Our customers still run 200 mm wafer lines, and oxide etch is their bottleneck because their present machines are worn out. We want to sell them a new oxide plasma dry etcher, loaded from the cleanroom aisle.

1. Volume: 60 machines a year.
2. Wafers come in open 25-slot cassettes (first slot 25.4 mm up, pitch 6.35 mm), set down 900 mm above the floor. The operator has both hands on the cassette. The next lot must be loadable while one runs.
3. Output: 35 wafers an hour, with 1 µm of oxide etched from each.
4. Process: C4F8, CO, argon and oxygen, up to 500 sccm in all, at 25 to 50 mTorr. The gap over the wafer is set by recipe from 30 to 50 mm.
5. Nothing may touch the patterned face. Photoresist must stay below 110 °C.
6. Closed for running, it fits within 2.0 m wide, 3.05 m deep and 2.25 m high, and weighs at most 2,000 kg dry. Nothing powered may move into the aisle.
7. Supplies: 208 V three-phase, 50 A, including the RF generators; air at 0.5 MPa; process gases from above through 1/4 inch face seals. Dry pumps (KF40), chillers and 2 kW, 13.56 MHz, 50 Ω generators stand elsewhere and aren't in the mass.
8. One technician cleans a chamber every 150 RF hours, without lifting gear.
9. Guards follow ISO 13857.
10. Build cost: under USD 400,000.
11. We have milling, turning, grinding, gear cutting, sheet metal, welding, painting and clean assembly. Suppliers offer castings, forgings, extrusions, mouldings, technical ceramics, glass, crystal, plating, circuit boards and vacuum components.

**Design reasoning**

## What 35 wafers an hour asks for

I assume an etch rate of 500 nm/min, so 1 µm takes 120 s. One chamber then gives at most 30 wafers an hour, before any handling. Two chambers have 206 s for each wafer, which leaves 86 s for transfer, gas settling and release.

Loading during a run asks for two cassette locks. All four stations need a common vacuum robot.

The main loads come from the atmosphere:

- **Electrode lift:** a bellows of 117 mm mean diameter is pushed up with 0.01075 m² × 101 kPa = 1,090 N.
- **Cassette lift:** 68 mm mean diameter gives 370 N.
- **Gate to a vented lock:** 238 × 45 mm × 0.101 MPa = 1.1 kN, pushing it off its seat.

## Layout and the choices that fix it

| Choice | Taken | Rejected, and why |
|---|---|---|
| Stations | Locks in front, chambers behind, robot between | All four abreast: 2 × 560 + 2 × 365 = 1,850 mm, plus gauges that stand out 182 mm a side, exceeds 2.0 m |
| Finding a slot | The cassette moves; the robot stays level | A robot stroke of 24 × 6.35 = 152 mm needs a taller gate, with 4.7 kN of air on it |
| Setting the gap | The lower electrode rises | A moving upper electrode leaves the wafer at slit height, where the tunnel blocks a magnet ring |
| Holding the wafer | Electrostatic chuck | A clamp ring touches the patterned face |
| Magnetic field | Rotating permanent magnets | Coils need amplifiers, and heat a wall whose temperature I want to control |
| Chamber bodies | Aluminium billet | The same blocks in stainless add about 2 × 0.06 m³ × 5,200 kg/m³ = 620 kg; castings need patterns and may be porous |

## From the aisle to the blade

A pedal opens the load door, since both hands are full. The door drops 520 mm behind the front instead of swinging out. The mouth is 270 mm wide and 390 mm high, for a cassette 224 mm wide and 203 mm high.

The cassette stands square to the operator, then pivots 22.5° toward the robot. Its lift travels 240 mm, so all 25 slots pass both the wafer plane and a counting beam.

The robot has two 170 mm links and places the wafer 350 mm beyond its wrist. It reaches from 150 to 667 mm; the locks need 666 mm and the chambers 650 mm. Magnetic-fluid seals keep its bearings and motors outside the vacuum, except at elbow, wrist and belt idlers. The shafts in these seals must carry magnetic flux, so they are 17-4PH.

Each gate draws 8 mm off its seat before it drops 50 mm, so its seal doesn't rub. The actuator's cam locks it shut against the air.

## Raising the wafer into the field

The wafer arrives below the magnets. Three pins lower it onto the chuck, and the electrode rises 160 mm. The chuck's face is then at 1,248 mm and the showerhead at 1,275 mm, both within the magnets' height of 1,226 to 1,316 mm. Twelve magnets turn at 20 rpm, which gives 40 turns in a 120 s etch to even out the field.

All four lifts share one motor, ball screw and rail type, to hold down cost. A 1.27 N m motor on a 5 mm lead gives 2π × 1.27 × 0.9 / 0.005 = 1,400 N, above the electrode's 1,090 N. The cassette lifts need less, and I accept that surplus. PTFE sleeves keep the lift bellows straight.

Helium behind the wafer carries heat to the cooled electrode. At 40 Torr it pushes with 5.3 kPa. The chuck's 0.5 mm of alumina counts electrically as 53 µm of air. With an assumed contact gap of 8 µm, 2.5 kV holds with ½ε₀(2,500 V / 61 µm)² = 7.4 kPa.

## Materials and processes at sixty machines a year

| Pieces | Material | Process, and what it asks of the shape |
|---|---|---|
| Base, legs, rack | S235 tube and plate | Sawn, laser-cut and welded; leg plates are milled to height in one set-up |
| Front panels and doors | 304 sheet, 1.5 mm | Laser and brake; inside radii at least one thickness |
| Bodies of locks, transfer chamber and process chambers | 6061-T6 | Milled and hard anodised; round inside corners, separate floors on locks and transfer chamber |
| Lift columns and carriages | 6061-T6 | Milled from blocks; dowels locate the columns |
| Lift posts; bellows | 304; 316L | Turned; edge-welded |
| Chuck, blade | Alumina | Fired and ground flat; the chuck's helium grooves, 0.2 mm deep, are cut after grinding, which would change their depth |
| Showerhead, focus ring | Silicon | Sawn and diamond-ground; no threads |
| Shield ring | Quartz | Cut from tube, bore ground |
| Magnet gears; covers | C45; DC01 sheet | Hobbed; spun and chrome plated |
| Coolant and helium feed tubes | PEEK | Cut from ground tube, faced and threaded; they keep live metal inside the RF shield |
| Gas boxes, power case | DC01 sheet | Laser, brake, powder coat |

Motors, cylinders, bearings, ball screws, magnet sets, turbo pumps, valves, gauges, flow controllers, seals, hinges and control crates are bought.

## Cleaning by one person

One M5 screw frees each chamber lid, and spring-balanced hinges carry it through 70°. Liner, baffle, focus ring and shield ring then lift out without screws. The silicon showerhead is bonded to its backing plate and changed with it, so none of its screws faces the plasma; the price is a larger spare part.

A turbo pump weighs 14 kg. Once its eight inlet screws are out and its hoses and leads uncoupled, it slides 270 mm to the rear.

## Order of assembly

1. Weld, machine and level the frame.
2. Build the transfer chamber with its robot, and lower it onto its legs.
3. Slide in the locks from the front and the process chambers from the sides. Their 12 mm leg holes let M10 screws float 1 mm each way.
4. Dock them with sealing screws from inside the transfer chamber, then fit gates and the transfer chamber's lids.
5. Add magnets, chamber lids, throttles, pumps and magnet motors.
6. Fit out the rack, add the front, then lay pipes and wiring.
7. Test earthing and leaks, teach the robot and prove the interlocks.

## Check against the brief

- **Volume:** capacity at 60 a year is to be tested in a pilot build.
- **Cassette and loading:** met for 25 slots, 900 mm height, pedal opening and two locks. The mouth leaves only 23 mm at each side of the cassette, so room for the operator's hands is to be tested; if they don't fit, mouth and door must be made wider.
- **Output:** to be tested; it rests on the assumed etch rate and 86 s of handling.
- **Gases and pressure:** to be tested. 500 sccm is 8.4 mbar·l/s, and 25 mTorr asks for 253 l/s at the plasma. The pump gives 685 l/s at its inlet, but the baffle's slots open only 47 cm². As bare holes they pass about 47 × 11.6 = 545 l/s of air; in series with the pump that leaves 303 l/s, before the slots' depth, the throttle and the gate valve take their share. I have to work out the whole path before release, and open the baffle further if it gives less than 253 l/s. This is the tightest process point.
- **Gap:** met; the smallest is 26 mm above the wafer, and it opens well past 50 mm. Recipes below 26 mm aren't possible. At 50 mm the chuck's face lies 2 mm below the magnets, so the field there is to be tested.
- **Patterned face:** met; blade, pins and chucks touch only the back.
- **Resist below 110 °C:** to be tested at 2 kW.
- **Size:** met; about 1,800 × 2,757 × 2,026 mm over gauges, signal tower, foreline stubs and trim, where 2,000 × 3,050 × 2,250 mm is allowed.
- **Mass:** estimated at 1,800 kg; to be tested by weighing.
- **Aisle:** met; powered doors stay behind the front.
- **Electricity:** met by the load list, at an assumed power factor of 0.9; 14 kW / (√3 × 208 V × 0.9) = 43 A of the 50 A. I limit wall heating to four 400 W heaters to keep this reserve.
- **Other supplies:** met; the air drives are sized at 0.5 MPa, and the KF40, RF and face-seal connections are provided. The machine also needs helium, nitrogen and an exhaust for its gas boxes, which the brief doesn't list; I have to ask the buyer whether they are on site.
- **Cleaning:** access is provided; one-person handling is to be tested.
- **Guards:** missed under the process chambers; not shown at the magnet slots, even while the chamber lids are shut: they are drawn 8 mm wide and 30 mm deep, where 20 mm is asked up to that width but 80 mm above it. A lid slightly off centre exceeds it, so the cover ring's throat must be narrowed by the tolerances, and the lid's swing checked again. With a lid open, the safety loop cuts the power to the magnet motors. The rest of the machine is to be tested, because its sides stay open for service and rely on guards at each drive. Under each process chamber the rising matching box narrows an open space from 235 to 75 mm, where an arm can be crushed. Before release, screwed side panels must close off both spaces. I still have to work out how far they must run so that no arm reaches over or round them, how they close against the chamber where gauge cables and air tubes come down its side, and how a technician gets at the heaters and lifts behind them. The model doesn't have these panels, and their mass adds to the estimate.
- **Cost:** not costed; the parts list must be priced against USD 400,000 before release. Shared lift drives, no casting patterns and folded-sheet panels serve it.

Two more weak spots stay open. The robot has only 1 mm of reach to spare at the locks, so teaching must be careful; each link stops 21° short of straight, and its 105° sweep has to grow. All lid switches share one safety loop, so opening one chamber also stops the other; the loop must be split by chamber.

design.py (build123d, millimetres) builds the pieces and their assembly, and ends with product, the parts list, where each made piece names the folder of its shop programs. Part 1 of 13:

FILE: design.py
"""Oxide plasma etcher for 200 mm wafers: two cassette locks, a transfer chamber and two ring-magnet process chambers behind a stainless front."""

import functools
import math
from collections import defaultdict, namedtuple
from contextlib import contextmanager

from build123d import *


# The machine's datum: x = 0 midway between the load doors, y = 0 on the load doors, z = 0 on the floor.
# A pair is (from, to) along one axis.

# General
SHEET = 1.5
PITCH = {3: 0.5, 4: 0.7, 5: 0.8, 6: 1, 8: 1.25, 10: 1.5, 12: 1.75, 14.29: 1.411, 16: 2, 22: 1.5, 50: 1.5}
CLEAR = {3: 3.4, 4: 4.5, 5: 5.5, 6: 6.6, 8: 9, 10: 11}
COUNTERBORE = {4: 8, 5: 10, 6: 11, 8: 15}
CAP_HEAD = {3: (5.5, 2.5), 4: (7, 3), 5: (8.5, 4), 6: (10, 5), 8: (13, 6), 10: (16, 8)}  # diameter, key
CORD, GROOVE_W, GROOVE_H = 3.5, 4.8, 2.7  # O-rings and their grooves
DOVETAIL_W, DOVETAIL_MOUTH, DOVETAIL_ANGLE = 6, 3, 60  # the groove of a seal that opens in every cycle: its floor, its mouth and its flanks
KF = {16: (30, 17.2, 20, 16), 25: (40, 26.2, 28, 24), 40: (55, 41.2, 44.5, 40)}  # ISO 2861: flange, recess, tube, bore
PORT_SEAL = 151  # the O-ring under the elevators' flanges, the robot and the aligner's window
RING_WEB = 3.9  # of every centering ring
ISO_D, ISO_T, ISO_RECESS, ISO_BORE, ISO_CIRCLE = 225, 16, 153, 150, 200  # ISO-F160
WAFER_D, WAFER_T = 200, 0.725
SLOT_FIRST, SLOT_PITCH, SLOTS = 25.4, 6.35, 25
SLIT_W, SLIT_H = 228, 32  # slit 200 low: 222 x 32 clear of its round corners
JOURNAL_FIT, HOUSING_FIT, HUB_FIT, SEAL_FIT = 0.01, 0.01, 0.03, 0.08  # interference on the diameter
TURRET_FIT, RING_FIT, LIP_FIT = 0.01, 0.08, 0.4  # the same for the large bearings, and for rubber lip seals
BARB, SNAP_PLAY = 0.6, 0.1  # of units that snap into cut sheet
LEAD_IN = 0.8  # chamfer of what is pressed in or passes a seal
KEYED_PLAY = 0.02  # of a gearmotor's shaft in the bore that it drives
DIAPHRAGM_T, FOLD_PITCH = 0.15, 2.5  # of the lifts' edge-welded bellows, free
SLEEVE_PLAY, BELLOWS_PLAY = 0.2, 1  # of a guide sleeve on its post and in its bellows, on the diameter

# Layout of the cluster
WAFER_Z, SLIT_Z = 1100, 1093
LOCK_X, LOCK_Y, LOCK_Z, LOCK_ANGLE = 255, 300, 696, 22.5
HUB_Y = LOCK_Y + LOCK_X / math.tan(math.radians(LOCK_ANGLE))
LOCK_REACH = LOCK_X / math.sin(math.radians(LOCK_ANGLE))
PROCESS_REACH, PROCESS_ANGLE = 650, 30
PROCESS_X = PROCESS_REACH * math.sin(math.radians(PROCESS_ANGLE))
PROCESS_Y = HUB_Y + PROCESS_REACH * math.cos(math.radians(PROCESS_ANGLE))

# Frame
BASE_Z, BASE_W, BASE_WALL = (60, 140), 60, 4
FRAME_FRONT, FRAME_HALF, FRAME_RIGHT, FRAME_TOP = 22, 644, 989, 2000
FRONT_Y = -45  # the face of the front panels; FRAME_FRONT, DECK_Y and the depths of the front's pieces count from it
DECK_Y, DECK_T = 160, 3
FRAME_Y, DECK_EDGE = FRONT_Y + FRAME_FRONT, FRONT_Y + DECK_Y
CROSS_RAILS = (DECK_EDGE + BASE_W / 2, 600, 1060, PROCESS_Y - 200, PROCESS_Y + 200)
MOTOR_HATCH, MOTOR_SHIFT = (180, 72), 98
POST, POST_WALL = 40, 3
POSTS_X = (-FRAME_HALF + POST / 2, FRAME_HALF - 16, FRAME_RIGHT - POST / 2)
MULLION_TOP = 740
LEG_D, LEG_WALL, LEG_PLATE, LEG_BOLT, INNER_LEG_X = 60.3, 3.6, 15, 45, 125
LEG_HOLE = 12  # a module floats 1 either way until it is docked
SOCKET_D, SOCKET_AT, SOCKET_TOP = 76.1, (437, 1155), 900
HOLDER_Z, EARTH_ROD_D, EARTH_ROD_OFF = (770, 870), 8, 18
FOOT_PAD, FOOT_PAD_W, STUD_HOLE = 12, 48, 18
CRATE_AT, CRATE, CRATE_FEET = (450, 830), (260, 340, 300), [(0, -182), (0, 182)]
TROUGH_X, TROUGHS_Y, TROUGH_L, TROUGH_W, TROUGH_H, CROSSING_Z = 195, (255, 1305), 1040, 68, 50, 230
SIDE_DUCT_X, SIDE_DUCT_Y, SIDE_DUCT = 601, (420, 1800), (40, 40)
RACK_HALF, RACK_Y, RACK_POST = 750, (1820, 2440), (40, 100)
RACK_BEAM_Z, RACK_BEAM = (1112, 1920), (40, 80)
RACK_IN = RACK_HALF - RACK_POST[0]
SHELF_Z = RACK_BEAM_Z[0] + RACK_BEAM[1]
TIE_HALF, TIE_Z = 600, 480

# Front
FRONT_X, PANEL_DEPTH = (-641, 987), 20
RETURN_W, PANEL_SCREW, PANEL_PILOT = 23, (4.8, 50), 3.8  # the flange that lies on a post, and its tapping screws
LOWER_Z, MIDDLE_Z, UPPER_Z = (65, 746), (750, 1434), (1438, 1997)
SEAM_X, DOOR_W, DOOR_GAP = -14, 624, 4
CORNER_X = (SEAM_X + DOOR_W + 1.5 * DOOR_GAP, FRONT_X[1])
UPPER_FIXINGS = [(x, z) for x in POSTS_X[::2] for z in (1500, 1900)]
MIDDLE_FIXINGS = [(x, z) for x in POSTS_X[::2] for z in (800, 1380)]
CORNER_FIXINGS = [(POSTS_X[1], 280), (POSTS_X[1], 690), (POSTS_X[2], 485)]
TRIM_W, TRIM_DEPTH, TRIM_Z, TRIM_PITCH = 26, 60, 48, 700
PORT_W, PORT_H, PORT_Z, BEZEL_W, BEZEL_T = 856, 606, 1095, 35, 12
RAIL_SCREWS = [(x, PORT_H / 2 + 22) for x in (-300, 300)]
STILE_SCREWS = [(PORT_W / 2 + 22, z) for z in (-240, 240)]
LOAD_DOOR_W, LOAD_DOOR_Z, LOAD_DOOR_Y, LOAD_DOOR_DEPTH = 320, (782, 1402), -FRONT_Y, 12
JAMB_X, CURTAIN_SCREWS, CURTAIN_LEAD = 432, [(14, -270), (14, 270)], 245
PEDAL_X, PEDAL_W, PEDAL_Z = 270, 130, (50, 178)
PULL_OFFSET, PULL_Z, PULL, PULL_CUP = 79, 443, (60, 120), (32, 94)
STRIKER_OFFSET, STRIKER_Z = 40, (92, 717)
DOOR_HINGES_Z, DOOR_SWING = (170, 597), 110
SCREEN_X, SCREEN_Z, SCREEN_TILT, SCREEN_GAP = (551, 923), (1063, 1348), 30, 2.5
DISPLAY_AT, DISPLAY_WINDOW, DISPLAY_SCREWS = (769, 1219), (222, 172), (240, 192)
GRIP_X, GRIP_Z = (673, 799), 998
SCREEN_PIVOT = (9.5, SCREEN_Z[1] - 9)  # y, z
STATUS_AT, STATUS, STATUS_SCREWS, STATUS_HINGES = (737, 1386), (374, 62), [(-164, 23), (164, 23)], (-154, 154)
DRIVE_AT, DRIVE = (881, 997), (101.6, 25.4)
KEYS_AT, KEYS_WINDOW, KEYS_SCREWS = (735, 845), (328, 124), (344, 140)
KEY_COLUMNS, KEY_ROWS, LAMP_ROWS, KEY = (-126, -102, -30, -6, 18, 42), (-13, -38), (12, 28), 15
WIDE_KEY_X, WIDE_KEY = 140, 21
COVER_RIM, COVER_RIM_T, COVER_HINGE_X = (10, 12), 2, 120  # the rim's width at the sides, and above and below
GREEN_KEYS = [(x, KEY_ROWS[0]) for x in (*KEY_COLUMNS, WIDE_KEY_X)] + [(112, 8)]
AMBER_KEYS = [(x, KEY_ROWS[1]) for x in (*KEY_COLUMNS, WIDE_KEY_X)]
KEY_LAMPS = [(x, z) for x in KEY_COLUMNS for z in LAMP_ROWS]
TOWER_AT, TOWER_CAP, TOWER_LENS, TOWER_SCREWS = (892, 1743), 30, 43, [(0, 15), (0, 174)]
TOWER = [(-42, 0), (-42, -48, 28), (42, -48, 28), (42, 0)]
LAMP_AT, LAMP_BODY = (757, 1650), (88, 38)
STOP_AT, STOP_HOLE = (884, 1519), 22.3
NAME_PLATE_AT, SOUNDER_AT = (738, 1938), (757, 1810)
GRILLES = [(740, 1867), (774, 1867), (740, 1838), (774, 1838), (757, 1752)]

# Lifts; z = 0 on the chamber's underside, the post on the axis
Lift = namedtuple("Lift", "column_y bolts dowels ledge carriage_z leg_t blocks_z")
ELEVATOR = Lift((165, 185), [(-56, 160), (56, 160)], [(-38, 150), (38, 150)], -325, (-225, -205), 12, (-232,))
RAM = Lift((185, 265), [(-56, 245), (56, 245)], [(-56, 175), (56, 175)], -352, (-235, -185), 35, (-259, -320))  # 800 N of air, net of the weight, move the chuck 0.2 sideways
LIFT_SCREW_Y, LIFT_FOOT_H, LIFT_FLANGE_T, LIFT_BLOCK_H, LIFT_RAIL_Z = 85, 83, 16, 40, (2, 306)  # the rail, above the column's ledge
LIFT_RAIL_HOLES = [(0, 34 + 60 * k) for k in range(5)]
LIFT_RAIL_BOLTS = LIFT_RAIL_HOLES[::2]
LIFT_LEAD, LIFT_NUT_Z, LIFT_STOP_AT, LIFT_STOP_H, LIFT_CORNER = 5, -205, (42, 100), 25, 11

# Cassette lock, right hand; origin on the cassette's axis, on the underside
LOCK_OUTER, LOCK_INNER, LOCK_FRONT, LOCK_SHOULDER, LOCK_GATE, LOCK_GATE_EDGE = 195, -170, -195, 57, 136, 138
LOCK_FLOOR, LOCK_H, LOCK_LID, LOCK_WALL = 23, 746, 18, 24
LOCK_MOUTH, LOCK_MOUTH_Z = (270, 390), 394
LOCK_LEGS = [(x, CROSS_RAILS[0] - LOCK_Y) for x in (INNER_LEG_X - LOCK_X, 140)]
DOOR_DROP, DOOR_CLAMP, DOOR_T = 520, 5, 15
CARRIER_Y, COVER_BOSSES = (-278, -266), [(-130, 270), (130, 270), (0, -270)]
DOOR_STUD_X, DOOR_STUD_L, EAR_ROOT, EAR_SLOPE, EAR_Z, EAR_PLAY = 162, 60, 88, 30, (-60, 40), 0.5
DOOR_CYLINDER_Y, DOOR_CYLINDER_Z, DOOR_SLIDER_Z = -160, (26, 740), 643
SLIDER_H, SLIDER_THREAD = 55, 14  # the slider's face over the cylinder's foot, and the depth of its tapped holes
DOOR_CYLINDER_BOLTS = [(0, z) for z in (36, 730)]
SIDE_COVER_Y, SIDE_COVER_DEPTH, SIDE_COVER_SCREWS = (-295, -105), 80, (150, 400, 650)
SENSORS, SENSOR_BOLTS = [(-62, 326), (-48, 105)], [(0, -36), (0, 36)]
VENT_U, VENT_Z, VENT_OFF, VENT_JOG, VENT_VALVE_Z = -9, 712, 48, 52, 40
SWITCH_U, SWITCH_Z = -28, 56
ROUGH_U, ROUGH_Z = 40, 76
CASSETTE_Z, CASSETTE_LIFT, CASSETTE_H = 204, (-60, 180), 203  # down, slot 25 is 4 under the upper beam; up, slot 1 is 5 over the blade
ELEVATOR_POST, ELEVATOR_HEAD_Z, ELEVATOR_BELLOWS = (30, 50), (173, 190), (56, 80)
PIVOT_BEARING_Z, PIVOT_SEAL_Z, CIRCLIPS_Z, CIRCLIP_T, CIRCLIP_GROOVE = 170, 179, (177, 186), 1.5, (39, 1.6)
ELEVATOR_GUARD_HALF, ELEVATOR_GUARD_Y, ELEVATOR_GUARD_H, ELEVATOR_GUARD_SCREWS = 72, (-180, 80), 450, [(-86, -45), (86, -45)]
ELEVATOR_GUARD_R, ELEVATOR_GUARD_TAB = 45, 80

# Transfer chamber; origin on the robot's axis
TRANSFER_Z, TRANSFER_FLOOR, TRANSFER_ROOF, TRANSFER_WALL, TRANSFER_HALF = (984, 1177), 22, 25, 25, 385
LOCK_FACE, PROCESS_FACE, GATE_SPACER = LOCK_REACH - LOCK_GATE, 330, 15
TRANSFER_LEGS = [(x, y - HUB_Y) for x in (-260, 260) for y in CROSS_RAILS[1:3]]
LID_T, LID_SWING = 20, 85
FLOOR_MIDDLE, FLOOR_RIM, ROOF_RIB = 40, 80, 60
MAIN_PANE_SUNK, ALIGNER_PANE_SUNK, PANE_PLAY = 7.5, 0.5, 0.5
LID_HINGE_X, LID_HINGE_Y, HINGE_RISE = 315, -240, 45
HINGE_INSET, HINGE_BOLTS = 40, [(x, y) for x in (-60, 60) for y in (-14, 14)]  # from the arm to the hinge's middle
LID_ARM_BOLTS, LID_ARM_SEAT = (65, 120), -6
LATCH_AT, LATCH_SCREWS, KEEPER_X, LID_SWITCH_AT = (318, 72), [(18, -25), (18, 25)], 378, (-10, 38, 12)
MAIN_WINDOW_Y, MAIN_WINDOW_D, ALIGNER_WINDOW_D = 25, 290, PORT_SEAL + 54
ALIGNER_Y, ALIGNER_CYLINDER = -386, 60
HANDLE_X, HANDLE_Y, HANDLE_SPAN = 158, -376, 150
SIDE_WINDOW_AT, SIDE_WINDOW, SIDE_WINDOW_BOLTS = (-42, 1105), (316, 134), (288, 100)
ROUGH_AT = (270, -170)
TRANSFER_VENT_AT, SEAT_BOLTS = (-270, -50), (190, 76)
GATE, GATE_STEM_Y, GATE_STEM_D, GATE_SOCKET = (250, 42, 58), 22, 30, 20
GATE_LIFT_OFF, GATE_DROP, GATE_BOLTS = 8, 50, [(-52, 20), (52, 20)]
GATE_PORT_Y = GATE_STEM_Y + GATE_LIFT_OFF / 2

# Robot
LINK, HAND, ARM_FOLDED, ARM_SWEEP, ROBOT_TURN = 170, 350, 126, 105, 170
UPPER_ARM_Z, FOREARM_Z = (1040, 1072), (1080, 1094)
BELT_PITCH, BELT_CORD, BELT_GROOVE = 3, 0.38, (2, 1.2)  # HTD 3M: the cord's height over a pulley; a groove's width and depth
PULLEY_TEETH = SHOULDER_TEETH, ELBOW_TEETH, BOSS_TEETH, WRIST_TEETH = 62, 31, 27, 54
PULLEY_D = {teeth: round(BELT_PITCH * teeth / math.pi - 2 * BELT_CORD, 2) for teeth in PULLEY_TEETH}
UPPER_TRACK, FORE_TRACK, ELBOW_FLATS = 10, 7, 7
TURN_MODULE, TURN_TEETH, TURN_GEAR_Z = 2, (80, 20), 880
TURN_LASH = 0.03  # of the lapped pair, set by shifting the pinion's bracket: 0.12 either way at the wafer
IDLER_D, IDLER_THROW, UPPER_IDLER_Y, FORE_IDLER_Y = 13, 2, 15.8, 12
TURN_CENTRES = TURN_MODULE * sum(TURN_TEETH) / 2
TURN_BRACKET_BOLTS = [(-22, 164), (22, 164)]
ROBOT_BASE_Z, TURRET_TOP, TURRET_SHOULDER, TURRET_SEAL = 900, 1058, 85, (80, 105, 30)
BLADE_T, BLADE_SCREWS = 2, [(135, -18), (135, 18)]

# Process chamber, right hand; origin on the wafer's axis
BODY_HALF, BODY_Z, BODY_BORE, BODY_FLOOR = 280, (865, 1125), 340, 25
PROCESS_LEGS = [(INNER_LEG_X - PROCESS_X, -200), (200, -200), (0, 200)]
SNOUT_X, SNOUT_ROOT, SNOUT_FLANGE, SNOUT_FLANGE_T = (-145, 212), 222, 230, 12
SNOUT_BOLTS = [(222, z) for z in (-85, -12, 60)]
BASE_RING_Z, BASE_RING_D, RING_BOLT_SUNK = (1145, 1200), 604, 40
WALL_TOP, WALL_SEAL = 1300, 366
CHAMBER_LID_D, CHAMBER_LID_T, CHAMBER_LID_SWING, SHOWER_D = 400, 30, 70, 300
DRUM_D, DRUM_TOP, DRUM_FLANGE, DRUM_CIRCLE, DRUM_MOUTH = 560, 1381, 600, 584, 464
MAGNET_BEARING, MAGNET_BEARING_Z = (431.8, 457.2, 12.7), 1203
MAGNETS, MAGNET_D, MAGNET_H, MAGNET_CIRCLE, MAGNET_Z = 12, 40, 90, 474, (1222, 1316)
ROTOR_BORE, SKIRT_H, FINGER_GAP, FINGER_LIP = 428, 55, 8, 30  # ISO 13857 asks for 20 behind a slot of 8
RING_MODULE, RING_TEETH, RING_LASH, RING_GEAR_Z, PINION_BEARING = 3, (176, 32), 0.3, 1205, 142.5
RING_CENTRES = RING_MODULE * sum(RING_TEETH) / 2
PINION_X = PROCESS_X + RING_CENTRES * math.cos(math.radians(PINION_BEARING))
PINION_Y = PROCESS_Y + RING_CENTRES * math.sin(math.radians(PINION_BEARING))
DRIVE_SHELF_Z, DRIVE_BRIDGE_Z, DRIVE_COLUMN_Y, DRIVE_SHELF_HALF = 1228, 1388, 58, 86
ARM_X, ARM_HINGE_Y, ARM_Z, PEDESTAL_Y = 165, 305, 1425, -30
GAUGE_LINE_Y, GAUGE_LINE_Z, DUCT_Y = -150, 1395, 80
BODY_SWITCH_AT, BODY_GAUGE_AT, BODY_PROBE_AT = (125, 1085), (-72, 1086), (-248, 903)
SLING_HOLES = [(y, z) for y in (-210, -130, 130, 210) for z in (940, 1025)]
HEATERS, HEATER_D, HEATER_L = [(-150, 170), (150, -170)], 9.5, 100
STANDOFFS_SIDE, STANDOFF_FRONT, STANDOFF_SPARE, STANDOFF_Z = (-268, -144), 165, 260, 1112
CHUCK_Z, CHUCK_D, ELECTRODE_LIFT, PIN_LIFT, FEED_R = 1088, 196, 160, 20, 30
CHUCK_T, DIELECTRIC_T, FOIL_T, FOIL_D, FOIL_EYE = 4, 0.5, 0.2, 190, 9
HELIUM_SPOKES, HELIUM_GROOVE_H = 3, 0.2  # the straight grooves across the chuck
FOIL_Z = -DIELECTRIC_T - FOIL_T
ELECTRODE_BASE_Z, INSULATOR_Z, COOLING_Z, ELECTRODE_Z = 1009, 1024, 1044, 1056
ELECTRODE_D, INSULATOR_D, ELECTRODE_POST, ELECTRODE_BELLOWS = 240, 270, (80, 96), (102, 132)
POST_RELIEF = (89, 60)  # bore and depth: 8 of air round the RF-live pin spider over its whole stroke
RF_ROD_AT, COOLANT_AT, HELIUM_AT, CLAMP_FEED_AT = (0, -FEED_R), [polar(FEED_R, 170), polar(FEED_R, 10)], polar(FEED_R, 180 / HELIUM_SPOKES), polar(FEED_R, 130)
FEED_D, FEED_TUBE, TUBE_THREAD, TUBE_PLAY, HELIUM_PLUG_L = 4, (10, 6), (1, 9), 0.5, 130  # outside and bore; pitch and length
FEED_CORD, FEED_GLAND, FEED_GROOVE = 1.5, (12.3, 2.1), (2.2, 1.15)  # the O-rings' room: diameter and depth round a tube, width and depth round a pin
FEED_FLANGE, PIN_BELLOWS, PIN_BELLOWS_L, PIN_DIAPHRAGM_T, PIN_FOLD_PITCH = (76, 5), (5, 12), 70, 0.06, 1
PIN_PARK, PIN_AIR_AT, POST_SUNK, POST_PLAY, MATCH_BOLTS = 1, (0, 27), 4, 0.05, [(-54, -55), (54, -55)]
COIL_TUBE, COIL_R, COIL_TURNS, COIL_PITCH, COIL_LEAD, COIL_Z = (6, 1), 25, 4.5, 12, 65, -19  # 0.65 uH
EXHAUST_Z, THROTTLE_L, GATE_VALVE_L, GATE_VALVE_STROKE = 978, 168, 70, 161

# Service rack
BAY_Z = (SHELF_Z + DECK_T, RACK_BEAM_Z[1] - DECK_T)
GAS_BOX_X, GAS_BOX_W, GAS_BOX_LAP = (256, RACK_IN), 500, 28
GAS_DOOR_W, BAY_HINGES_Z = 413, (1300, 1810)
AIR_HOSE_AT, GAS_LINE_AT, PILOT_HOLE_AT = (345, 1475), (290, 1420), (640, 1590)
HOSE_SPIGOT, PURGE_Z, LONG_HINGE = (40, 36, 30), 1260, 600
SHELF_HOLES, GROMMET_HOLE = [(150, 2200), (330, 1900), (646, 2381), (688, 2381)], 34  # pipe bay, gas box, valve cables, pilot tubes
FEEDER_HOLE, AIR_HOLE = (490, 2358), (-175, 2378)
GAS_STICKS, GAS_PANEL_Z, STICK_L = (-150, -50, 50, 150), 1550, 275
POWER_X, POWER_DEPTH = (12, 538.5), 115
BREAKERS_X, BREAKERS_Z, BREAKER_RAIL_X = (273, 129), 1500, 220
LOCKOUT_X, LOCKOUT_Z, LOCKOUT_D = (55, 330), (1330, 1365), 6
PROTECTORS = [(250 - 55 * k, 1370) for k in range(4)] + [(250 - 55 * k, 1255) for k in range(3)]
AIR_X, REGULATORS, FILTER_AT = (-560, -17), [(-62, 1268), (-285, 1268), (-285, 1480)], (-95, 1550)
MANIFOLD_X, MANIFOLD_Y, MANIFOLDS_Z = 580, 2360, (1210, 1372)
MANIFOLD_HALF, STATION_PITCH, SHORT_STATIONS, LONG_STATIONS, END_PLATE, HEAD_BLOCK = 36, 10, 8, 16, 10, 30
VALVE_RAIL_Z = 1391
MAINS_RAIL_X, MAINS_Z, MAINS_X, GLAND_AT, EARTH_AT = (100, 460), 1740, {"Mains terminals": 410, "Main isolator": 300, "Main contactor": 190}, (410, 2366), (480, 1850)
STUD_SEATS, STUD_LUG, STUD_NUT = (4, 11), 2, 5  # each of an earth stud's two lugs has a nut of its own
DOOR_STUD_Z, DOOR_STUD_IN, GAS_STUD_Y, BAY_STUD_Z, LEG_STUD_Z, HOIST_STUD_Z = 380, 65, 1990, 1800, 560, 830
PANEL_STUDS, POST_STUD_Z = {"Upper panel": (925, 1460), "Middle panel": (935, 1395), "Corner panel": (700, 400)}, 1330
DISTRIBUTOR_X, EARTH_POLE, TERMINAL_WAYS = 368, 36, (-4.5, 4.5)
GLAND_BORES, FAB_TAIL = [((-11, 0), 20.3), ((12, 9), 13.4), ((12, -9), 13.4)], 300  # the supply and the generators' feeders, and how far they are drawn above the roof
MAINS_AMPS, GENERATOR_AMPS, PROTECTOR_AMPS = 43, 11, (5.1, 5.1, 5.1, 5.1, 7.7, 5.3, 3.2)
PROTECTOR_PHASES = [(0, 1), (1, 2), (2, 0), (0, 1), (1, 2), (2, 0), (0, 1)]
STAND_OFFSET, STAND_POST, STAND_WALL, STAND_TOP, ARM_T, CRADLE_Z = 164, 50, 8, 842, 4, 860
ARM_SCREWS_Z = [STAND_TOP - 22 - 65 * k for k in range(3)]
POST_RAIL_Z, POST_MANIFOLDS_Z = 590, (416, 578)
CRADLE_HALF, CRADLE_T, SADDLE_Y, STRAPS_Y, PURGE_VALVE_AT = 119, 5, 2225, (-19, 19), (92, -76)
SLIDE_Y, SLIDE_TRAVEL = (-345, 35), 270
STUB_L, STUB_OUT, CLAMP_TURN = 150, 70, 35
BULKHEAD_X, FORELINES = (-205, 229), [(52, 398), (-60, 398), (52, 315)]
SERVICES_AT = (124, 394)
RF_PORTS = [(-105, 290), (-55, 290)]
COOLANT_X, COOLANT_Z, WATER_RISE = (-120, -50, 50, 120), 215, 36
REAR_COVER_X, CONTROL_PLATE_X, REAR_SCREWS_Z = (235, 598), (-580, -222), (120, TIE_Z - 10)
BALL_CATCHES, BALL_CATCH_FEET, BALL_CATCH_RISE = (-65, 65), (-28, 28), 6
PIPE_TRAY_AT, PIPE_PANEL_AT = (2195, 1700), (2070, 1400)  # y, z of the tray that lies across the bay, and of the one that stands in it
LINE_D, LINE_WALL, LINE_BEND, LINE_OFF, LINE_TOP = 6.35, 0.9, 20, 50, 2010  # tube 1/4; the fittings' axis before the panel; the weld ends above the roof
DUMP_OUTLET, DUMP_INLET = (17, -28, -95), (0, -110, 245)  # on a helium controller, and on a foreline valve's branch
HELIUM_UNIT, HELIUM_X, HELIUM_Z, HELIUM_RAIL_X = (56, 70, 150), (0, 195), 1545, 70
LINE_REGULATORS, REGULATOR_LEG, SHUT_OFF_AT, SHUT_OFF_LEG = [(-132, 1628), (58, 1502)], 42, (-68, 1472), 40
HELIUM_RISER, HELIUM_RUN_Z, HELIUM_TURN_X, PURGE_LINE_Y, PURGE_LINE_Z, PURGE_RISER_X = (103, 1900), 1560, -207, 1886, 1728, 30
HEADER_PORTS, HEADER_DROP = (-80, -40, 0, 40, 80), 58
HEADER_AT = (SHUT_OFF_AT[0] - HEADER_PORTS[-1], 1950)
REAR_STOP_AT, SIDE_STOP_AT = (-140, 1055), (2290, 1055)


# ---------------------------------------------------------------- features

UP, DOWN, FRONT, BACK, LEFT, RIGHT = (0, 0, 1), (0, 0, -1), (0, -1, 0), (0, 1, 0), (-1, 0, 0), (1, 0, 0)
ORIGIN, CUT = (0, 0, 0), Mode.SUBTRACT


def mid(pair):
    return (pair[0] + pair[1]) / 2


def span(pair):
    return pair[1] - pair[0]


def polar(radius, angle):
    return radius * math.cos(math.radians(angle)), radius * math.sin(math.radians(angle))


def circle(d, count, start=0):
    return [polar(d / 2, start + 360 * k / count) for k in range(count)]


def corners(w, h):
    return [(-w / 2, -h / 2), (w / 2, -h / 2), (w / 2, h / 2), (-w / 2, h / 2)]


def rounded(points, radius):
    return [(p[0], p[1], radius) for p in points]


def shifted(points, u, v):
    return [(p[0] + u, p[1] + v, *p[2:]) for p in points]


def swung(points, angle):
    c, s = polar(1, angle)
    return [(p[0] * c - p[1] * s, p[0] * s + p[1] * c, *p[2:]) for p in points]


def handed(points, side):
    return [(side * p[0], *p[1:]) for p in points]


def both_halves(points):
    return points + handed(points, -1)[::-1]


def on_x(x, points):
    return [(x, p[0], p[1]) for p in points]


def on_y(y, points):
    return [(p[0], y, p[1]) for p in points]


def on_z(z, points):
    return [(p[0], p[1], z) for p in points]


def aim(point, axis, across=None):
    """A place at point, with its z along axis and its x along across."""
    return Plane(point, x_dir=across, z_dir=axis).location


def datum(x=0, y=0, z=0):
    """What follows is dimensioned from the module's datum; the piece's own origin lies at this point."""
    return Locations((-x, -y, -z))


def mitre(before, corner, after, distance):
    """The corner of the line that runs a distance to the left, and which way it turns."""
    a, b = (Vector(*corner[:2]) - Vector(*before[:2])).normalized(), (Vector(*after[:2]) - Vector(*corner[:2])).normalized()
    reach = distance / (1 + a.dot(b))
    return corner[0] - (a.Y + b.Y) * reach, corner[1] + (a.X + b.X) * reach, a.cross(b).Z


def inset(points, distance, radius):
    """An anticlockwise outline, drawn in by a distance."""
    return [(*mitre(points[k - 1], p, points[(k + 1) % len(points)], distance)[:2], radius) for k, p in enumerate(points)]


def strip(path, t, radius=0):
    """Section of bent sheet: one face follows path, the metal lies to its left (t < 0: right), inside radii are one thickness at least."""
    inner = max(radius, abs(t))
    ends = [(2 * path[0][0] - path[1][0], 2 * path[0][1] - path[1][1]), *path, (2 * path[-1][0] - path[-2][0], 2 * path[-1][1] - path[-2][1])]
    near, far = [], []
    for before, corner, after in zip(ends, path, ends[2:]):
        u, v, turn = mitre(before, corner, after, t)
        radii = (0, 0) if abs(turn) < 1e-6 else (inner + abs(t), inner) if turn * t > 0 else (inner, inner + abs(t))
        near.append((*corner, radii[0]))
        far.append((u, v, radii[1]))
    return near + far[::-1]


def figure(points):
    """A sketch through the corners (u, v) or (u, v, radius)."""
    with BuildSketch() as sketch:
        Polygon(*[p[:2] for p in points], align=None)
        for radius in {p[2] for p in points if len(p) > 2 and p[2]}:
            fillet([sketch.vertices().sort_by_distance((p[0], p[1], 0))[0] for p in points if p[2:] == (radius,)], radius)
    return sketch.sketch


def prism(outline, lo, hi, axis="z", mode=Mode.ADD):
    """Extrudes an outline or sketch: (x, y) along z, (x, z) along y, (y, z) along x."""
    plane, way = {"x": (Plane.YZ.offset(lo), RIGHT), "y": (Plane.XZ.offset(-lo), BACK), "z": (Plane.XY.offset(lo), UP)}[axis]
    sketch = figure(outline) if isinstance(outline, list) else outline
    add(extrude(plane * sketch, amount=hi - lo, dir=way, mode=Mode.PRIVATE), mode=mode)


def turned(profile, mode=Mode.ADD):
    """Revolves a profile of (radius, z) about z."""
    add(revolve(Plane.XZ * figure(profile), Axis.Z, mode=Mode.PRIVATE), mode=mode)


def stepped(z, *steps, bore=0, leads=(0, 0), mode=Mode.ADD):
    """A shaft or sleeve from z upward; each step is (diameter, the height at which it ends). leads: the chamfers of its lower and upper end."""
    levels, flare = [z, *(top for _, top in steps)], 1 if mode == CUT else -1
    first, *side, last = [(d / 2, level) for k, (d, _) in enumerate(steps) for level in levels[k:k + 2]]
    low, high = ([(r + flare * lead, end), (r, end + way * lead)] if lead else [(r, end)] for (r, end), lead, way in zip((first, last), leads, (1, -1)))
    turned([(bore / 2, z), *low, *side, *high[::-1], (bore / 2, levels[-1])], mode)


def block(x, y, z, mode=Mode.ADD):
    """Each of x, y, z is (from, to), or a size about the middle."""
    x, y, z = ((-v / 2, v / 2) if isinstance(v, (int, float)) else v for v in (x, y, z))
    with Locations((mid(x), mid(y), mid(z))):
        Box(abs(span(x)), abs(span(y)), abs(span(z)), mode=mode)


def boss(points, way, d, length, mode=Mode.ADD):
    with Locations(*[aim(p, way) for p in points]):
        Cylinder(d / 2, length, align=(Align.CENTER, Align.CENTER, Align.MIN), mode=mode)


def drill(points, way, d, depth):
    boss(points, way, d, depth, CUT)


def counterbore(points, way, screw, depth, sunk):
    drill(points, way, CLEAR[screw], depth)
    drill(points, way, COUNTERBORE[screw], sunk)


def hexagon(flats, lo, hi, axis="z", mode=Mode.ADD):
    prism(circle(flats / math.cos(math.radians(30)), 6), lo, hi, axis, mode)


def mirrored(part):
    with BuildPart() as other:
        mirror(part, Plane.YZ)
    return other.part


def fan(radius, start, end):
    """Outline of a sector that covers a circle of this radius."""
    return [(0, 0), *(polar(1.2 * radius, start + (end - start) * k / 4) for k in range(5))]


def hollow(outer, inner):
    outer, inner = (figure(o) if isinstance(o, list) else o for o in (outer, inner))
    with BuildSketch() as sketch:
        add(outer)
        add(inner, mode=CUT)
    return sketch.sketch


def link(r1, r2, length):
    """Sketch round two circles, the second a length along x."""
    angle = math.degrees(math.acos((r1 - r2) / length))
    (u1, v1), (u2, v2) = polar(r1, angle), polar(r2, angle)
    with BuildSketch() as sketch:
        with BuildLine():
            ThreePointArc((u1, v1), (-r1, 0), (u1, -v1))
            Line((u1, -v1), (length + u2, -v2))
            ThreePointArc((length + u2, -v2), (length + r2, 0), (length + u2, v2))
            Line((length + u2, v2), (u1, v1))
        make_face()
    return sketch.sketch


def gear(module, teeth, thinned):
    """Sketch of a 20 degree spur gear with a tooth on +x; each tooth is thinned by its share of the backlash."""
    pitch, pressure = module * teeth / 2, math.radians(20)
    base, root, tip = pitch * math.cos(pressure), pitch - 1.25 * module, pitch + module

    def flank(radius, k, side):
        lean = math.acos(min(base / radius, 1))
        half = (math.pi / 2 - thinned / module) / teeth + math.tan(pressure) - pressure - math.tan(lean) + lean
        return polar(radius, 360 * k / teeth + side * math.degrees(half))

    foot, edges = max(base, root), []
    for k in range(teeth):
        for side in (-1, 1):
            edges.append(Edge.make_three_point_arc(*(flank(r, k, side) for r in (foot, (foot + tip) / 2, tip))))
            if foot > root:
                edges.append(Edge.make_line(flank(root, k, side), flank(foot, k, side)))
        edges.append(Edge.make_three_point_arc(flank(tip, k, -1), flank(tip, k, 0), flank(tip, k, 1)))
        edges.append(Edge.make_three_point_arc(flank(root, k, 1), flank(root, k + 0.5, 0), flank(root, k + 1, -1)))
    return Face(Wire(edges))


def timing_pulley(teeth, lo, hi, track):
    """A round body about z, whose upper end is grooved over the track's width."""
    width, depth = BELT_GROOVE
    stepped(lo, (PULLEY_D[teeth], hi))
    drill(on_z(hi, circle(PULLEY_D[teeth] + width - 2 * depth, teeth)), DOWN, width, track)


def box_tube(w, h, wall, length, axis):
    prism(hollow(rounded(corners(w, h), wall + 2), rounded(corners(w - 2 * wall, h - 2 * wall), 2)), 0, length, axis)


def mitred_ends(length, width, run):
    """Outline (along, across) of a member whose far side has the whole length, and whose near side is a run shorter at each end."""
    return [(-run / 2, width), (1.5 * run, -width), (length - 1.5 * run, -width), (length + run / 2, width)]


def swapped(points):
    return [(p[1], p[0], *p[2:]) for p in points]


def tray(x, z, depth, t=SHEET, folds="left right bottom top"):
    """A panel with its face on y = 0 and its edges folded back toward +y."""
    left, right, bottom, top = (side in folds for side in ("left", "right", "bottom", "top"))
    prism(strip([(x[0], depth)] * left + [(x[0], 0), (x[1], 0)] + [(x[1], depth)] * right, t), z[0] + 2 * t * bottom, z[1] - 2 * t * top)
    prism(strip([(depth, z[0])] * bottom + [(0, z[0]), (0, z[1])] + [(depth, z[1])] * top, -t), x[0] + 2 * t * left, x[1] - 2 * t * right, "x")


def pipe(points, d, wall, radius):
    """Bent tube or, without a wall, rod."""
    with BuildLine() as path:
        FilletPolyline(*points, radius=radius)
    with BuildSketch(Plane(points[0], z_dir=Vector(points[1]) - Vector(points[0]))) as section:
        Circle(d / 2)
        if wall:
            Circle(d / 2 - wall, mode=CUT)
    sweep(section.sketch, path.wire())

def groove(line, face):
    """An O-ring groove in the face whose outward normal is the z of this place; line is a diameter or a rounded outline."""
    with Locations(face):
        if isinstance(line, list):
            prism(hollow(*(inset(line, s * GROOVE_W / 2, line[0][2] - s * GROOVE_W / 2) for s in (-1, 1))), -GROOVE_H, 0, mode=CUT)
        else:
            stepped(-GROOVE_H, (line + GROOVE_W, 0), bore=line - GROOVE_W, mode=CUT)


def dovetail_entry(line):
    return 0, line[0][1]


def dovetail(line, face):
    """An undercut groove that holds its O-ring without glue; the ring fills 80% of it. The cutter's entry vents it, and takes the pick that lifts the ring out."""
    floor, mouth, entry = DOVETAIL_W / 2, DOVETAIL_MOUTH / 2, (*dovetail_entry(line), 0)
    lip = (floor - mouth) * math.tan(math.radians(DOVETAIL_ANGLE)) - GROOVE_H
    section = Plane.YZ.shift_origin(entry) * figure(both_halves([(floor, -GROOVE_H), (mouth, lip), (mouth, 0)]))
    with Locations(face):
        add(sweep(section, figure(line).wire(), mode=Mode.PRIVATE), mode=CUT)
        drill([entry], DOWN, DOVETAIL_W + 0.5, GROOVE_H)


def kf_stub(size, face, length):
    """A KF flange that looks along the z of this place, on a tube of a length behind its face."""
    flange, recess, tube, bore = (d / 2 for d in KF[size])
    back = -3 - (flange - tube) * math.tan(math.radians(15))
    with Locations(face):
        turned([(bore, -length), (tube, -length), (tube, back), (flange, -3), (flange, 0), (recess, 0), (recess, -2.5), (bore, -2.5)])


PORT_BOLTS, PAD_BOLTS = circle(38.1, 6, 30), {16: circle(38, 2), 40: circle(62, 2)}


def kf_port(face, depth):
    """A KF16 port in a flat wall: recess, bore and six M5."""
    with Locations(face):
        drill([ORIGIN], DOWN, KF[16][1], 2.5)
        drill([ORIGIN], DOWN, KF[16][3], depth)
        drill(on_z(0, PORT_BOLTS), DOWN, 5, 12)


def pad(bore, face, depth):
    """A bore and two M5, for a flange that carries its own O-ring."""
    with Locations(face):
        drill([ORIGIN], DOWN, bore, depth)
        drill(on_z(0, PAD_BOLTS[bore]), DOWN, 5, 12)


def own_screws(points, grip, length, d=5):
    """The cap screws that a unit is sold with, in its flange on z = 0."""
    with Locations(*on_z(grip, points)):  # drawn as part of the unit
        stepped(-length, (d, 0), (CAP_HEAD[d][0], d))
        hexagon(CAP_HEAD[d][1], 2, d, mode=CUT)


def own_sunk_screws(points, grip, length, d=5):
    """The same, countersunk and with a cross recess."""
    with Locations(*on_z(grip, points)):  # drawn as part of the unit
        stepped(-length, (d, 0))
        stepped(-0.5, (2 * d + 0.5, 0), bore=2 * d - 1, mode=CUT)
        for size in ((1, d), (d, 1)):
            block(*size, (-1.5, 0), CUT)


def port_flange():
    """The flange that bolts on a KF16 port, its face on z = 0."""
    stepped(0, (50, 8), bore=KF[16][3])
    drill([ORIGIN], UP, KF[16][1], 2.5)
    own_screws(PORT_BOLTS, 8, 20)


def pad_flange(bore):
    stepped(0, (bore + 36, 8), bore=bore)
    own_screws(PAD_BOLTS[bore], 8, 16)


def keyed(d, key, lo, hi, mode=Mode.ADD):
    """A shaft with its parallel key toward +x, or the bore for it."""
    stepped(lo, (d, hi), mode=mode)
    prism(rounded(shifted(corners(d / 2, key), d / 4 + 0.4 * key + 0.3 * (mode == CUT), 0), 0.6 * (mode != CUT)), lo, hi, mode=mode)


TENON, TENON_H = rounded(corners(17, 10), 3), 4


def tenon(z):
    """The end of a shaft that sets and drives a hub; one M5 draws the hub onto its shoulder."""
    prism(inset(TENON, -JOURNAL_FIT / 2, TENON[0][2]), z, z + TENON_H - 0.2)
    drill([(0, 0, z + TENON_H - 0.2)], DOWN, 5, 12)


def din_rail(length):
    """Top-hat rail 35 x 7.5, EN 60715, along z; its foot on y = 0."""
    with BuildPart() as rail:
        prism(strip(both_halves([(17.5, 6.5), (13.5, 6.5), (13.5, 0)]), -1), -length / 2, length / 2)
    return rail.part


def snap_foot(hole, grip, depth=11, leaf=1, radius=1):
    """What is pushed through a cut-out in the wall z = 0: at each end along x, the barb of a sprung arm catches behind the wall."""
    edge, half = hole[0] / 2 - SNAP_PLAY, hole[1] / 2
    slot = [(edge + 1, 0), (edge + 1, -0.4), (edge - leaf, -0.4), (edge - leaf, 2 - depth), (edge - leaf - 1.2, 2 - depth), (edge - leaf - 1.2, 0)]
    prism(inset(corners(*hole), SNAP_PLAY, radius), -depth, 0)
    for side in (1, -1):
        prism(handed([(edge, -grip), (hole[0] / 2 + BARB, -grip), (edge, -grip - 4)], side), -4, 4, "y")
        prism(handed(slot, side), -half, half, "y", CUT)


def din_clip():
    """The room for that rail in a unit's back, with a fixed hook on one side and a sprung one on the other."""
    prism(both_halves([(17.6, 0), (17.6, 4.5), (17, 6.45), (17.6, 6.45), (17.6, 7.5)]), -200, 200, mode=CUT)
    block((18.8, 20), (0, 14), 400, CUT)


# ---------------------------------------------------------------- sockets and tie points

# What carries and holds the wiring
TIE_SLOT, TIE_BRIDGE, TIE_HOLE, TIE_SPAN = (7, 3), 9, 8, 22  # a slot in sheet and the web between two; a hole in a tube and the pitch of two
TROUGH_SLOT, TROUGH_SLOTS_Z, TROUGH_TIES = (20, 6), (13, 35), range(70, TROUGH_L - 30, 75)
POWER_TROUGHS = [(60, 290), (65, 1335)]  # motor and mains cables have a trough of their own, between the two for signals
SIDE_DUCT_TIES, SIDE_DUCT_BRIDGE = range(50, span(SIDE_DUCT_Y), 160), 7
LEG_TIES_Z, LEG_TIE_HOLE, COLUMN_TIES_Z = (270, 450, 630, 810), 10, (400, 600, 800, 1050, 1330)
STAND_TIE_Z, LID_DROP_X, BEAM_TIES_X = 1270, 110, (-530, -300, 300, 530)
DECK_TIES = {"front": ((550, 230), BACK), "front turn": ((420, 470), LEFT), "lock": ((410, 310), BACK), "pedal": ((190, 195), BACK), "catches": ((70, 195), BACK),
             "lock air": ((430, 550), RIGHT), "gate air": ((540, 1105), RIGHT), "gauges": ((400, 1230), LEFT), "chuck": ((320, 1500), BACK), "pin air": ((370, 1500), BACK),
             "robot": ((0, 1120), BACK)}  # on the right side, and mirrored; with the way to the crate or manifold
SHELF_TIES = {"gas": ((170, 1990), BACK), "bay": ((120, 2120), BACK), "rear tubes": ((688, 2260), BACK), "front tubes": ((688, 2030), BACK)}
POWER_TIES = {**{f"{level} generator {n}": ((x, z), UP) for n, x in ((1, 496), (2, 472)) for level, z in (("low", 1570), ("high", 1680))},
              "feeders": ((490, 1240), DOWN), "high leads": ((48, 1565), DOWN),
              "low leads": ((48, 1400), DOWN), "leads": ((330, 1312), RIGHT), "high tap": ((76, 1700), DOWN), "low tap": ((76, 1580), DOWN)}
POST_TIE_HOLE, POST_TIE_SPAN = 6, 14
FRONT_POST_TIES_Z, CLAMP_TIE_Z, PUMP_POST_TIES_Z, FEEDER_TIE_Z = (1620, 1420, 1170, 860, 620, 420), 590, (620, 380), 200
CARRIER_TIES, CRADLE_TIE_Y, DEAD_FRONT_TIE = [(40, -145), (125, -260)], -235, (512, 1850)
MATCH_TIE, MATCH_POST_TIES, MATCH_POST_TIE_Z = (34, -25), (-12, 12), -88
TOWER_LEAD_Z, TOWER_BUSH, CURTAIN_HOLE = 60, (11.5, 6), 12
PIVOT_PLUG_SLOT, DUCT_WINDOW = (27, 280), 220  # the slot ends 25 over the plug's highest place

# A plug stands so far out of its socket, is so thick, and goes so deep into a mouth of this size.
Plug = namedtuple("Plug", "stand thick depth mouth")
PLUGS = {"M8": Plug(30, 11, 7, 8), "M12": Plug(40, 15, 9, 12), "M17": Plug(52, 21, 10, 17), "M23": Plug(64, 28, 12, 23), "BNC": Plug(28, 14, 8, 10), "SMA": Plug(14, 8, 4, 6.4),
         "D-sub 9": Plug(34, 15, 6, (18, 9)), "D-sub 15": Plug(34, 15, 6, (26, 9)), "USB-A": Plug(24, 8, 12, (13, 5)), "USB-B": Plug(24, 11, 9, (9, 8)),
         "Micro-Fit": Plug(8, 7, 6, (7.5, 7.5)), "pluggable": Plug(10, 11, 6, (9, 8)), "heavy-duty": Plug(60, 43, 12, (64, 34)),
         "JST SM": Plug(12, 0, 0, 0), "ring": Plug(11, 0, 0, 0), "ferrule": Plug(5, 0, 0, 0), "spade": Plug(12, 0, 0, 0)}

# Where each bought unit is connected, in its own coordinates: the kind of end, the middle of the mouth, the way out, the row of pins.
Socket = namedtuple("Socket", "by at out row", defaults=[None])
HOOD, HOOD_PITCH, MOTOR_PLUG, STEPPER_PLUG, SOCKET_BOSS, SHELL_GAP, GEARMOTOR_END = "heavy-duty 42", 55, "M17 8", "M17 9", 20, 1.5, -182


def on_top(by, x, y):
    return Socket(by, (x, y, CRATE[2]), UP, RIGHT)


def on_flank(side, by, y, z):
    """On the face that a crate on this side turns to the machine's middle."""
    return Socket(by, (-side * CRATE[0] / 2, y, z), (-side, 0, 0), UP)


SOCKETS = {
    "Servo crate": {
        **{name: on_flank(1, STEPPER_PLUG if name == "aligner" else MOTOR_PLUG, 36 * (k % 3) - 30, 90 + 36 * (k // 3))
           for k, name in enumerate(("right lift", "left lift", "aligner", "right pivot", "left pivot"))},
        **{f"{hand} {name}": on_top(STEPPER_PLUG if name == "throttle" else MOTOR_PLUG, x, 10 + 40 * k)
           for k, name in enumerate(("electrode", "magnet", "throttle")) for hand, x in (("right", -40), ("left", -80))},
        "reach": on_top(MOTOR_PLUG, 20, 140), "turn": on_top(MOTOR_PLUG, 60, 140),
        "supply": on_flank(1, "heavy-duty 10", 100, 110), "link": on_flank(1, "M12 8", 30, 270)},
    "Control crate": {
        "left lock": on_top(HOOD, 85, -135), "transfer": on_top(HOOD, -60, -110),
        **{f"left {name}": on_top(HOOD, 85, HOOD_PITCH * k - 75) for k, name in enumerate(("valves", "gas", "pumping", "chamber", "electrode"))},
        **{f"right {name}": on_top(HOOD, -70, HOOD_PITCH * k + 30) for k, name in enumerate(("valves", "gas", "pumping"))},
        "left clamp": on_top("BNC", 20, 90), "left endpoint": on_top("SMA", 20, 120), "left probe": on_top("pluggable 3.81 2", 20, 150),
        "right lock": on_flank(-1, HOOD, -140, 105), "front": on_flank(-1, HOOD, -85, 105), "video": on_flank(-1, "D-sub 15", -42, 125), "disk": on_flank(-1, "USB-A", -42, 80),
        "supply": on_flank(-1, "M23 6", 0, 85), "standby": on_flank(-1, "M17 3", 0, 130), "contactor": on_flank(-1, "M12 4", 40, 85), "power door": on_flank(-1, "M12 4", 40, 130),
        "heaters": on_flank(-1, "heavy-duty 16", 88, 105), "right turbo": on_flank(-1, "M23 12", 140, 85), "left turbo": on_flank(-1, "M23 12", 140, 130),
        "right chamber": on_flank(-1, HOOD, 85, 215), "right electrode": on_flank(-1, HOOD, 85 + HOOD_PITCH, 215),
        "right clamp": on_flank(-1, "BNC", 85, 278), "right endpoint": on_flank(-1, "SMA", 115, 278), "right probe": on_flank(-1, "pluggable 3.81 2", 145, 278),
        "link": on_flank(-1, "M12 8", 30, 270),
        "remote units": on_top(HOOD, -70, -40)},  # for the fab's cable to the generators, dry pumps and chillers
    "Lift motor": {"": Socket(MOTOR_PLUG, (0, 38, -124), BACK)},
    "Gearmotor": {"": Socket(MOTOR_PLUG, (0, 38, -166), BACK), "end": Socket(MOTOR_PLUG, (0, 0, GEARMOTOR_END), DOWN)},
    "Magnet motor": {"": Socket(MOTOR_PLUG, (0, 48, -205.5), BACK)},
    "Stepper": {"": Socket(STEPPER_PLUG, (0, 0, -56), DOWN)},
    "Turbo pump": {"": Socket("M23 12", (0, 0, 270), UP)},
    "Gate cylinder": {"": Socket("M8 4", (24, 40, -60), BACK)},
    "Pump valve": {"": Socket("M12 4", (0, 565, GATE_VALVE_L / 2), BACK)},
    "Lock gauge": {"": Socket("M12 5", (0, 0, 112), UP)},
    "Pirani gauge": {"": Socket("M12 4", (74, 0, 93), UP)},
    "Beam receiver": {"": Socket("M8 3", (0, 0, 40), UP)},
    "Notch sensor": {"": Socket("M8 4", (0, 0, -TRANSFER_FLOOR - 12), DOWN)},
    "Vacuum capacitor": {"": Socket("M8 8", (14, 0, -10), DOWN)},
    "RF sensor": {"": Socket("M8 4", (-30, -8, 0), FRONT)},
    "Flow controller": {"": Socket("D-sub 9", (0, 0, 128), UP, RIGHT)},
    "Helium controller": {"": Socket("D-sub 9", (-18, -30, -HELIUM_UNIT[2] / 2), DOWN, BACK)},
    "Exhaust switch": {"": Socket("M8 3", (0, 0, -42), DOWN)},
    "Touch screen": {"video": Socket("D-sub 15", (-20, 32, 70), BACK, RIGHT), "": Socket("M12 5", (30, 32, 70), BACK)},
    "Status display": {"": Socket("M8 4", (40, 18, 0), BACK)},
    "Disk drive": {"": Socket("USB-B", (-25, 145, 0), BACK, RIGHT)},
    "Tower body": {"": Socket("M8 4", (0, TOWER_BUSH[1], TOWER_LEAD_Z), BACK)},
    "Light curtain": {role: Socket("M8 4", (0, 14, end * CURTAIN_LEAD), RIGHT) for role, end in (("receiver", -1), ("sender", 1))},  # the upper one is capped
    "Alarm sounder": {"": Socket("Micro-Fit 2x2", (0, 24, 0), BACK, RIGHT)},
}


def plug_of(by):
    return next((plug for kind, plug in PLUGS.items() if by.startswith(kind)), Plug(0, 0, 0, 0))


def sockets(name):
    """A bought unit's sockets: the gap for the plug's shell, round the contact insert. The pins are left off"""
    for by, at, out, row in SOCKETS[name].values():
        _, _, depth, mouth = plug_of(by)
        with Locations(aim(at, out, row)):
            if isinstance(mouth, tuple):
                prism(rounded(corners(*mouth), 1.5), -depth, 0, mode=CUT)
                block(mouth[0] - 2 * SHELL_GAP, mouth[1] - 2 * SHELL_GAP, (-depth, 0))
            else:
                stepped(-depth, (mouth, 0), bore=mouth - 2 * SHELL_GAP, mode=CUT)


def tie_slots(at, face, along, t):
    """Two slots through sheet, at either side of a bundle that lies on it."""
    with Locations(aim(at, face, along)), GridLocations(0, TIE_BRIDGE + TIE_SLOT[1], 1, 2):
        prism(rounded(corners(*TIE_SLOT), 1), -t, 0, mode=CUT)


def tie_bridge():
    """On a duct's floor, along y."""
    block(14, 16, (1, SIDE_DUCT_BRIDGE))
    block(14, 10, (2, SIDE_DUCT_BRIDGE - 2), CUT)


def mirrored_tie_slots(ties, t):
    for at, along in ties.values():
        for point in set(on_z(t, both_halves([at]))):
            tie_slots(point, UP, along, t)


# ---------------------------------------------------------------- the list of pieces

PIECES = {}
STEEL, MILD_SHEET, STAINLESS, CLEAN_STEEL = "mild steel S235", "steel DC01", "stainless steel 304", "stainless steel 316L"
ALUMINIUM, ALUMINA, MAGNETIC_STEEL = "aluminium 6061-T6", "ceramic Al2O3", "stainless steel 17-4PH"
IVORY, BRUSHED, BRIGHT, HARD_ANODISED, PALE = "#cfcabb paint", "stainless", "aluminium", "#57544b anodised", "#d2cec4 paint"
DARK_ANODISED, CERAMIC, NATURAL_PEEK = "#3b3934 anodised", "#efe9da plastic", "#b8a888 plastic"
BLACK, WHITE, GREY = "black plastic", "#ece8de plastic", "grey plastic"


def listed(name, entry):
    def register(make):
        PIECES[name] = entry
        make.piece = name
        return functools.cache(make)
    return register


def made(name, material, finish, **words):
    return listed(name, {"folder": name.lower().replace(" ", "_").replace("-", "_"), "material": material, "finish": finish, **words})


def bought(name, what, material, finish, grams, **words):
    return listed(name, {"bought": what, "material": material, "finish": finish, "grams": grams, **words})


def threads(d, points, way, depth, male=False, pitch=None):
    return [{"male": male, "d": d, "pitch": pitch or PITCH[d], "from": list(p), "to": list(Vector(p) + Vector(way) * depth)} for p in points]


PORT_THREADS = threads(5, on_z(-RING_WEB, PORT_BOLTS), DOWN, 12 - RING_WEB, True)
PAD_THREADS = {bore: threads(5, on_z(0, bolts), DOWN, 8, True) for bore, bolts in PAD_BOLTS.items()}


# ---------------------------------------------------------------- standard parts and units

@functools.cache
def make_cap_screw(d, length):
    with BuildPart() as screw:
        stepped(-length, (d, 0), (CAP_HEAD[d][0], d))
        hexagon(CAP_HEAD[d][1], 0.45 * d, d, mode=CUT)
    return screw.part


@functools.cache
def make_button_screw(d, length):
    with BuildPart() as screw:
        turned([(0, -length), (d / 2, -length), (d / 2, 0), (0.95 * d, 0), (0.95 * d, 0.15 * d), (0.45 * d, 0.55 * d), (0, 0.55 * d)])
        hexagon(0.6 * d, 0.2 * d, d, mode=CUT)
    return screw.part


def sealing_screw(length):
    return bought(f"Sealing screw M6x{length}", f"self-sealing socket cap screw M6 x {length}, FKM O-ring in its head", STAINLESS, BRUSHED, round(3.2 + 0.2 * length),
                  threads=threads(6, [(0, 0, -length)], UP, 24, True))


@sealing_screw(40)
def make_sealing_screw_m6x40():
    return make_cap_screw(6, 40)


@sealing_screw(55)
def make_sealing_screw_m6x55():
    return make_cap_screw(6, 55)


@listed("Tapping screw", {"bought": "TAPPING {}x{}".format(*PANEL_SCREW), "material": STAINLESS, "finish": BRUSHED})
def make_tapping_screw():
    d, length = PANEL_SCREW
    with BuildPart() as screw:
        turned([(0, -length), (0.5, -length), (d / 2, 0.8 * d - length), (d / 2, 0), (0.95 * d, 0), (0.95 * d, 2.3), (3, 4), (0, 4)])
        for size in ((1, d), (d, 1)):  # cross recess
            block(*size, (2, 4), CUT)
    return screw.part


@bought("Hinge nut", "hexagon flange nut M12, DIN 6923", STAINLESS, BRUSHED, 19, threads=threads(12, [ORIGIN], UP, 12))
def make_hinge_nut():
    with BuildPart() as nut:
        hexagon(18, 0, 12)
        turned([(0, 0), (13, 0), (13, 1.8), (9, 3.5), (0, 3.5)])
        turned([(8.5, 12), (12, 12), (12, 10)], CUT)
        drill([ORIGIN], UP, 12, 12)
    return nut.part


DOWEL, SET_SCREW = (8, 24), (3, 3)  # diameter, length
DOWEL_OVERSIZE = 0.01  # m6


@listed("Dowel", {"bought": "ISO2338 {}x{}".format(*DOWEL), "material": STAINLESS, "finish": BRUSHED})
def make_dowel():
    with BuildPart() as pin:
        stepped(0, (DOWEL[0] + DOWEL_OVERSIZE, DOWEL[1]), leads=(LEAD_IN, LEAD_IN))
    return pin.part


@listed("Set screw", {"bought": "ISO4026 M{}x{}".format(*SET_SCREW), "finish": "blackened steel"})
def make_set_screw():
    d, length = SET_SCREW
    with BuildPart() as screw:
        stepped(-length, (d, 0), leads=(0.35, 0))
        hexagon(d / 2, -1.2, 0, mode=CUT)
    return screw.part
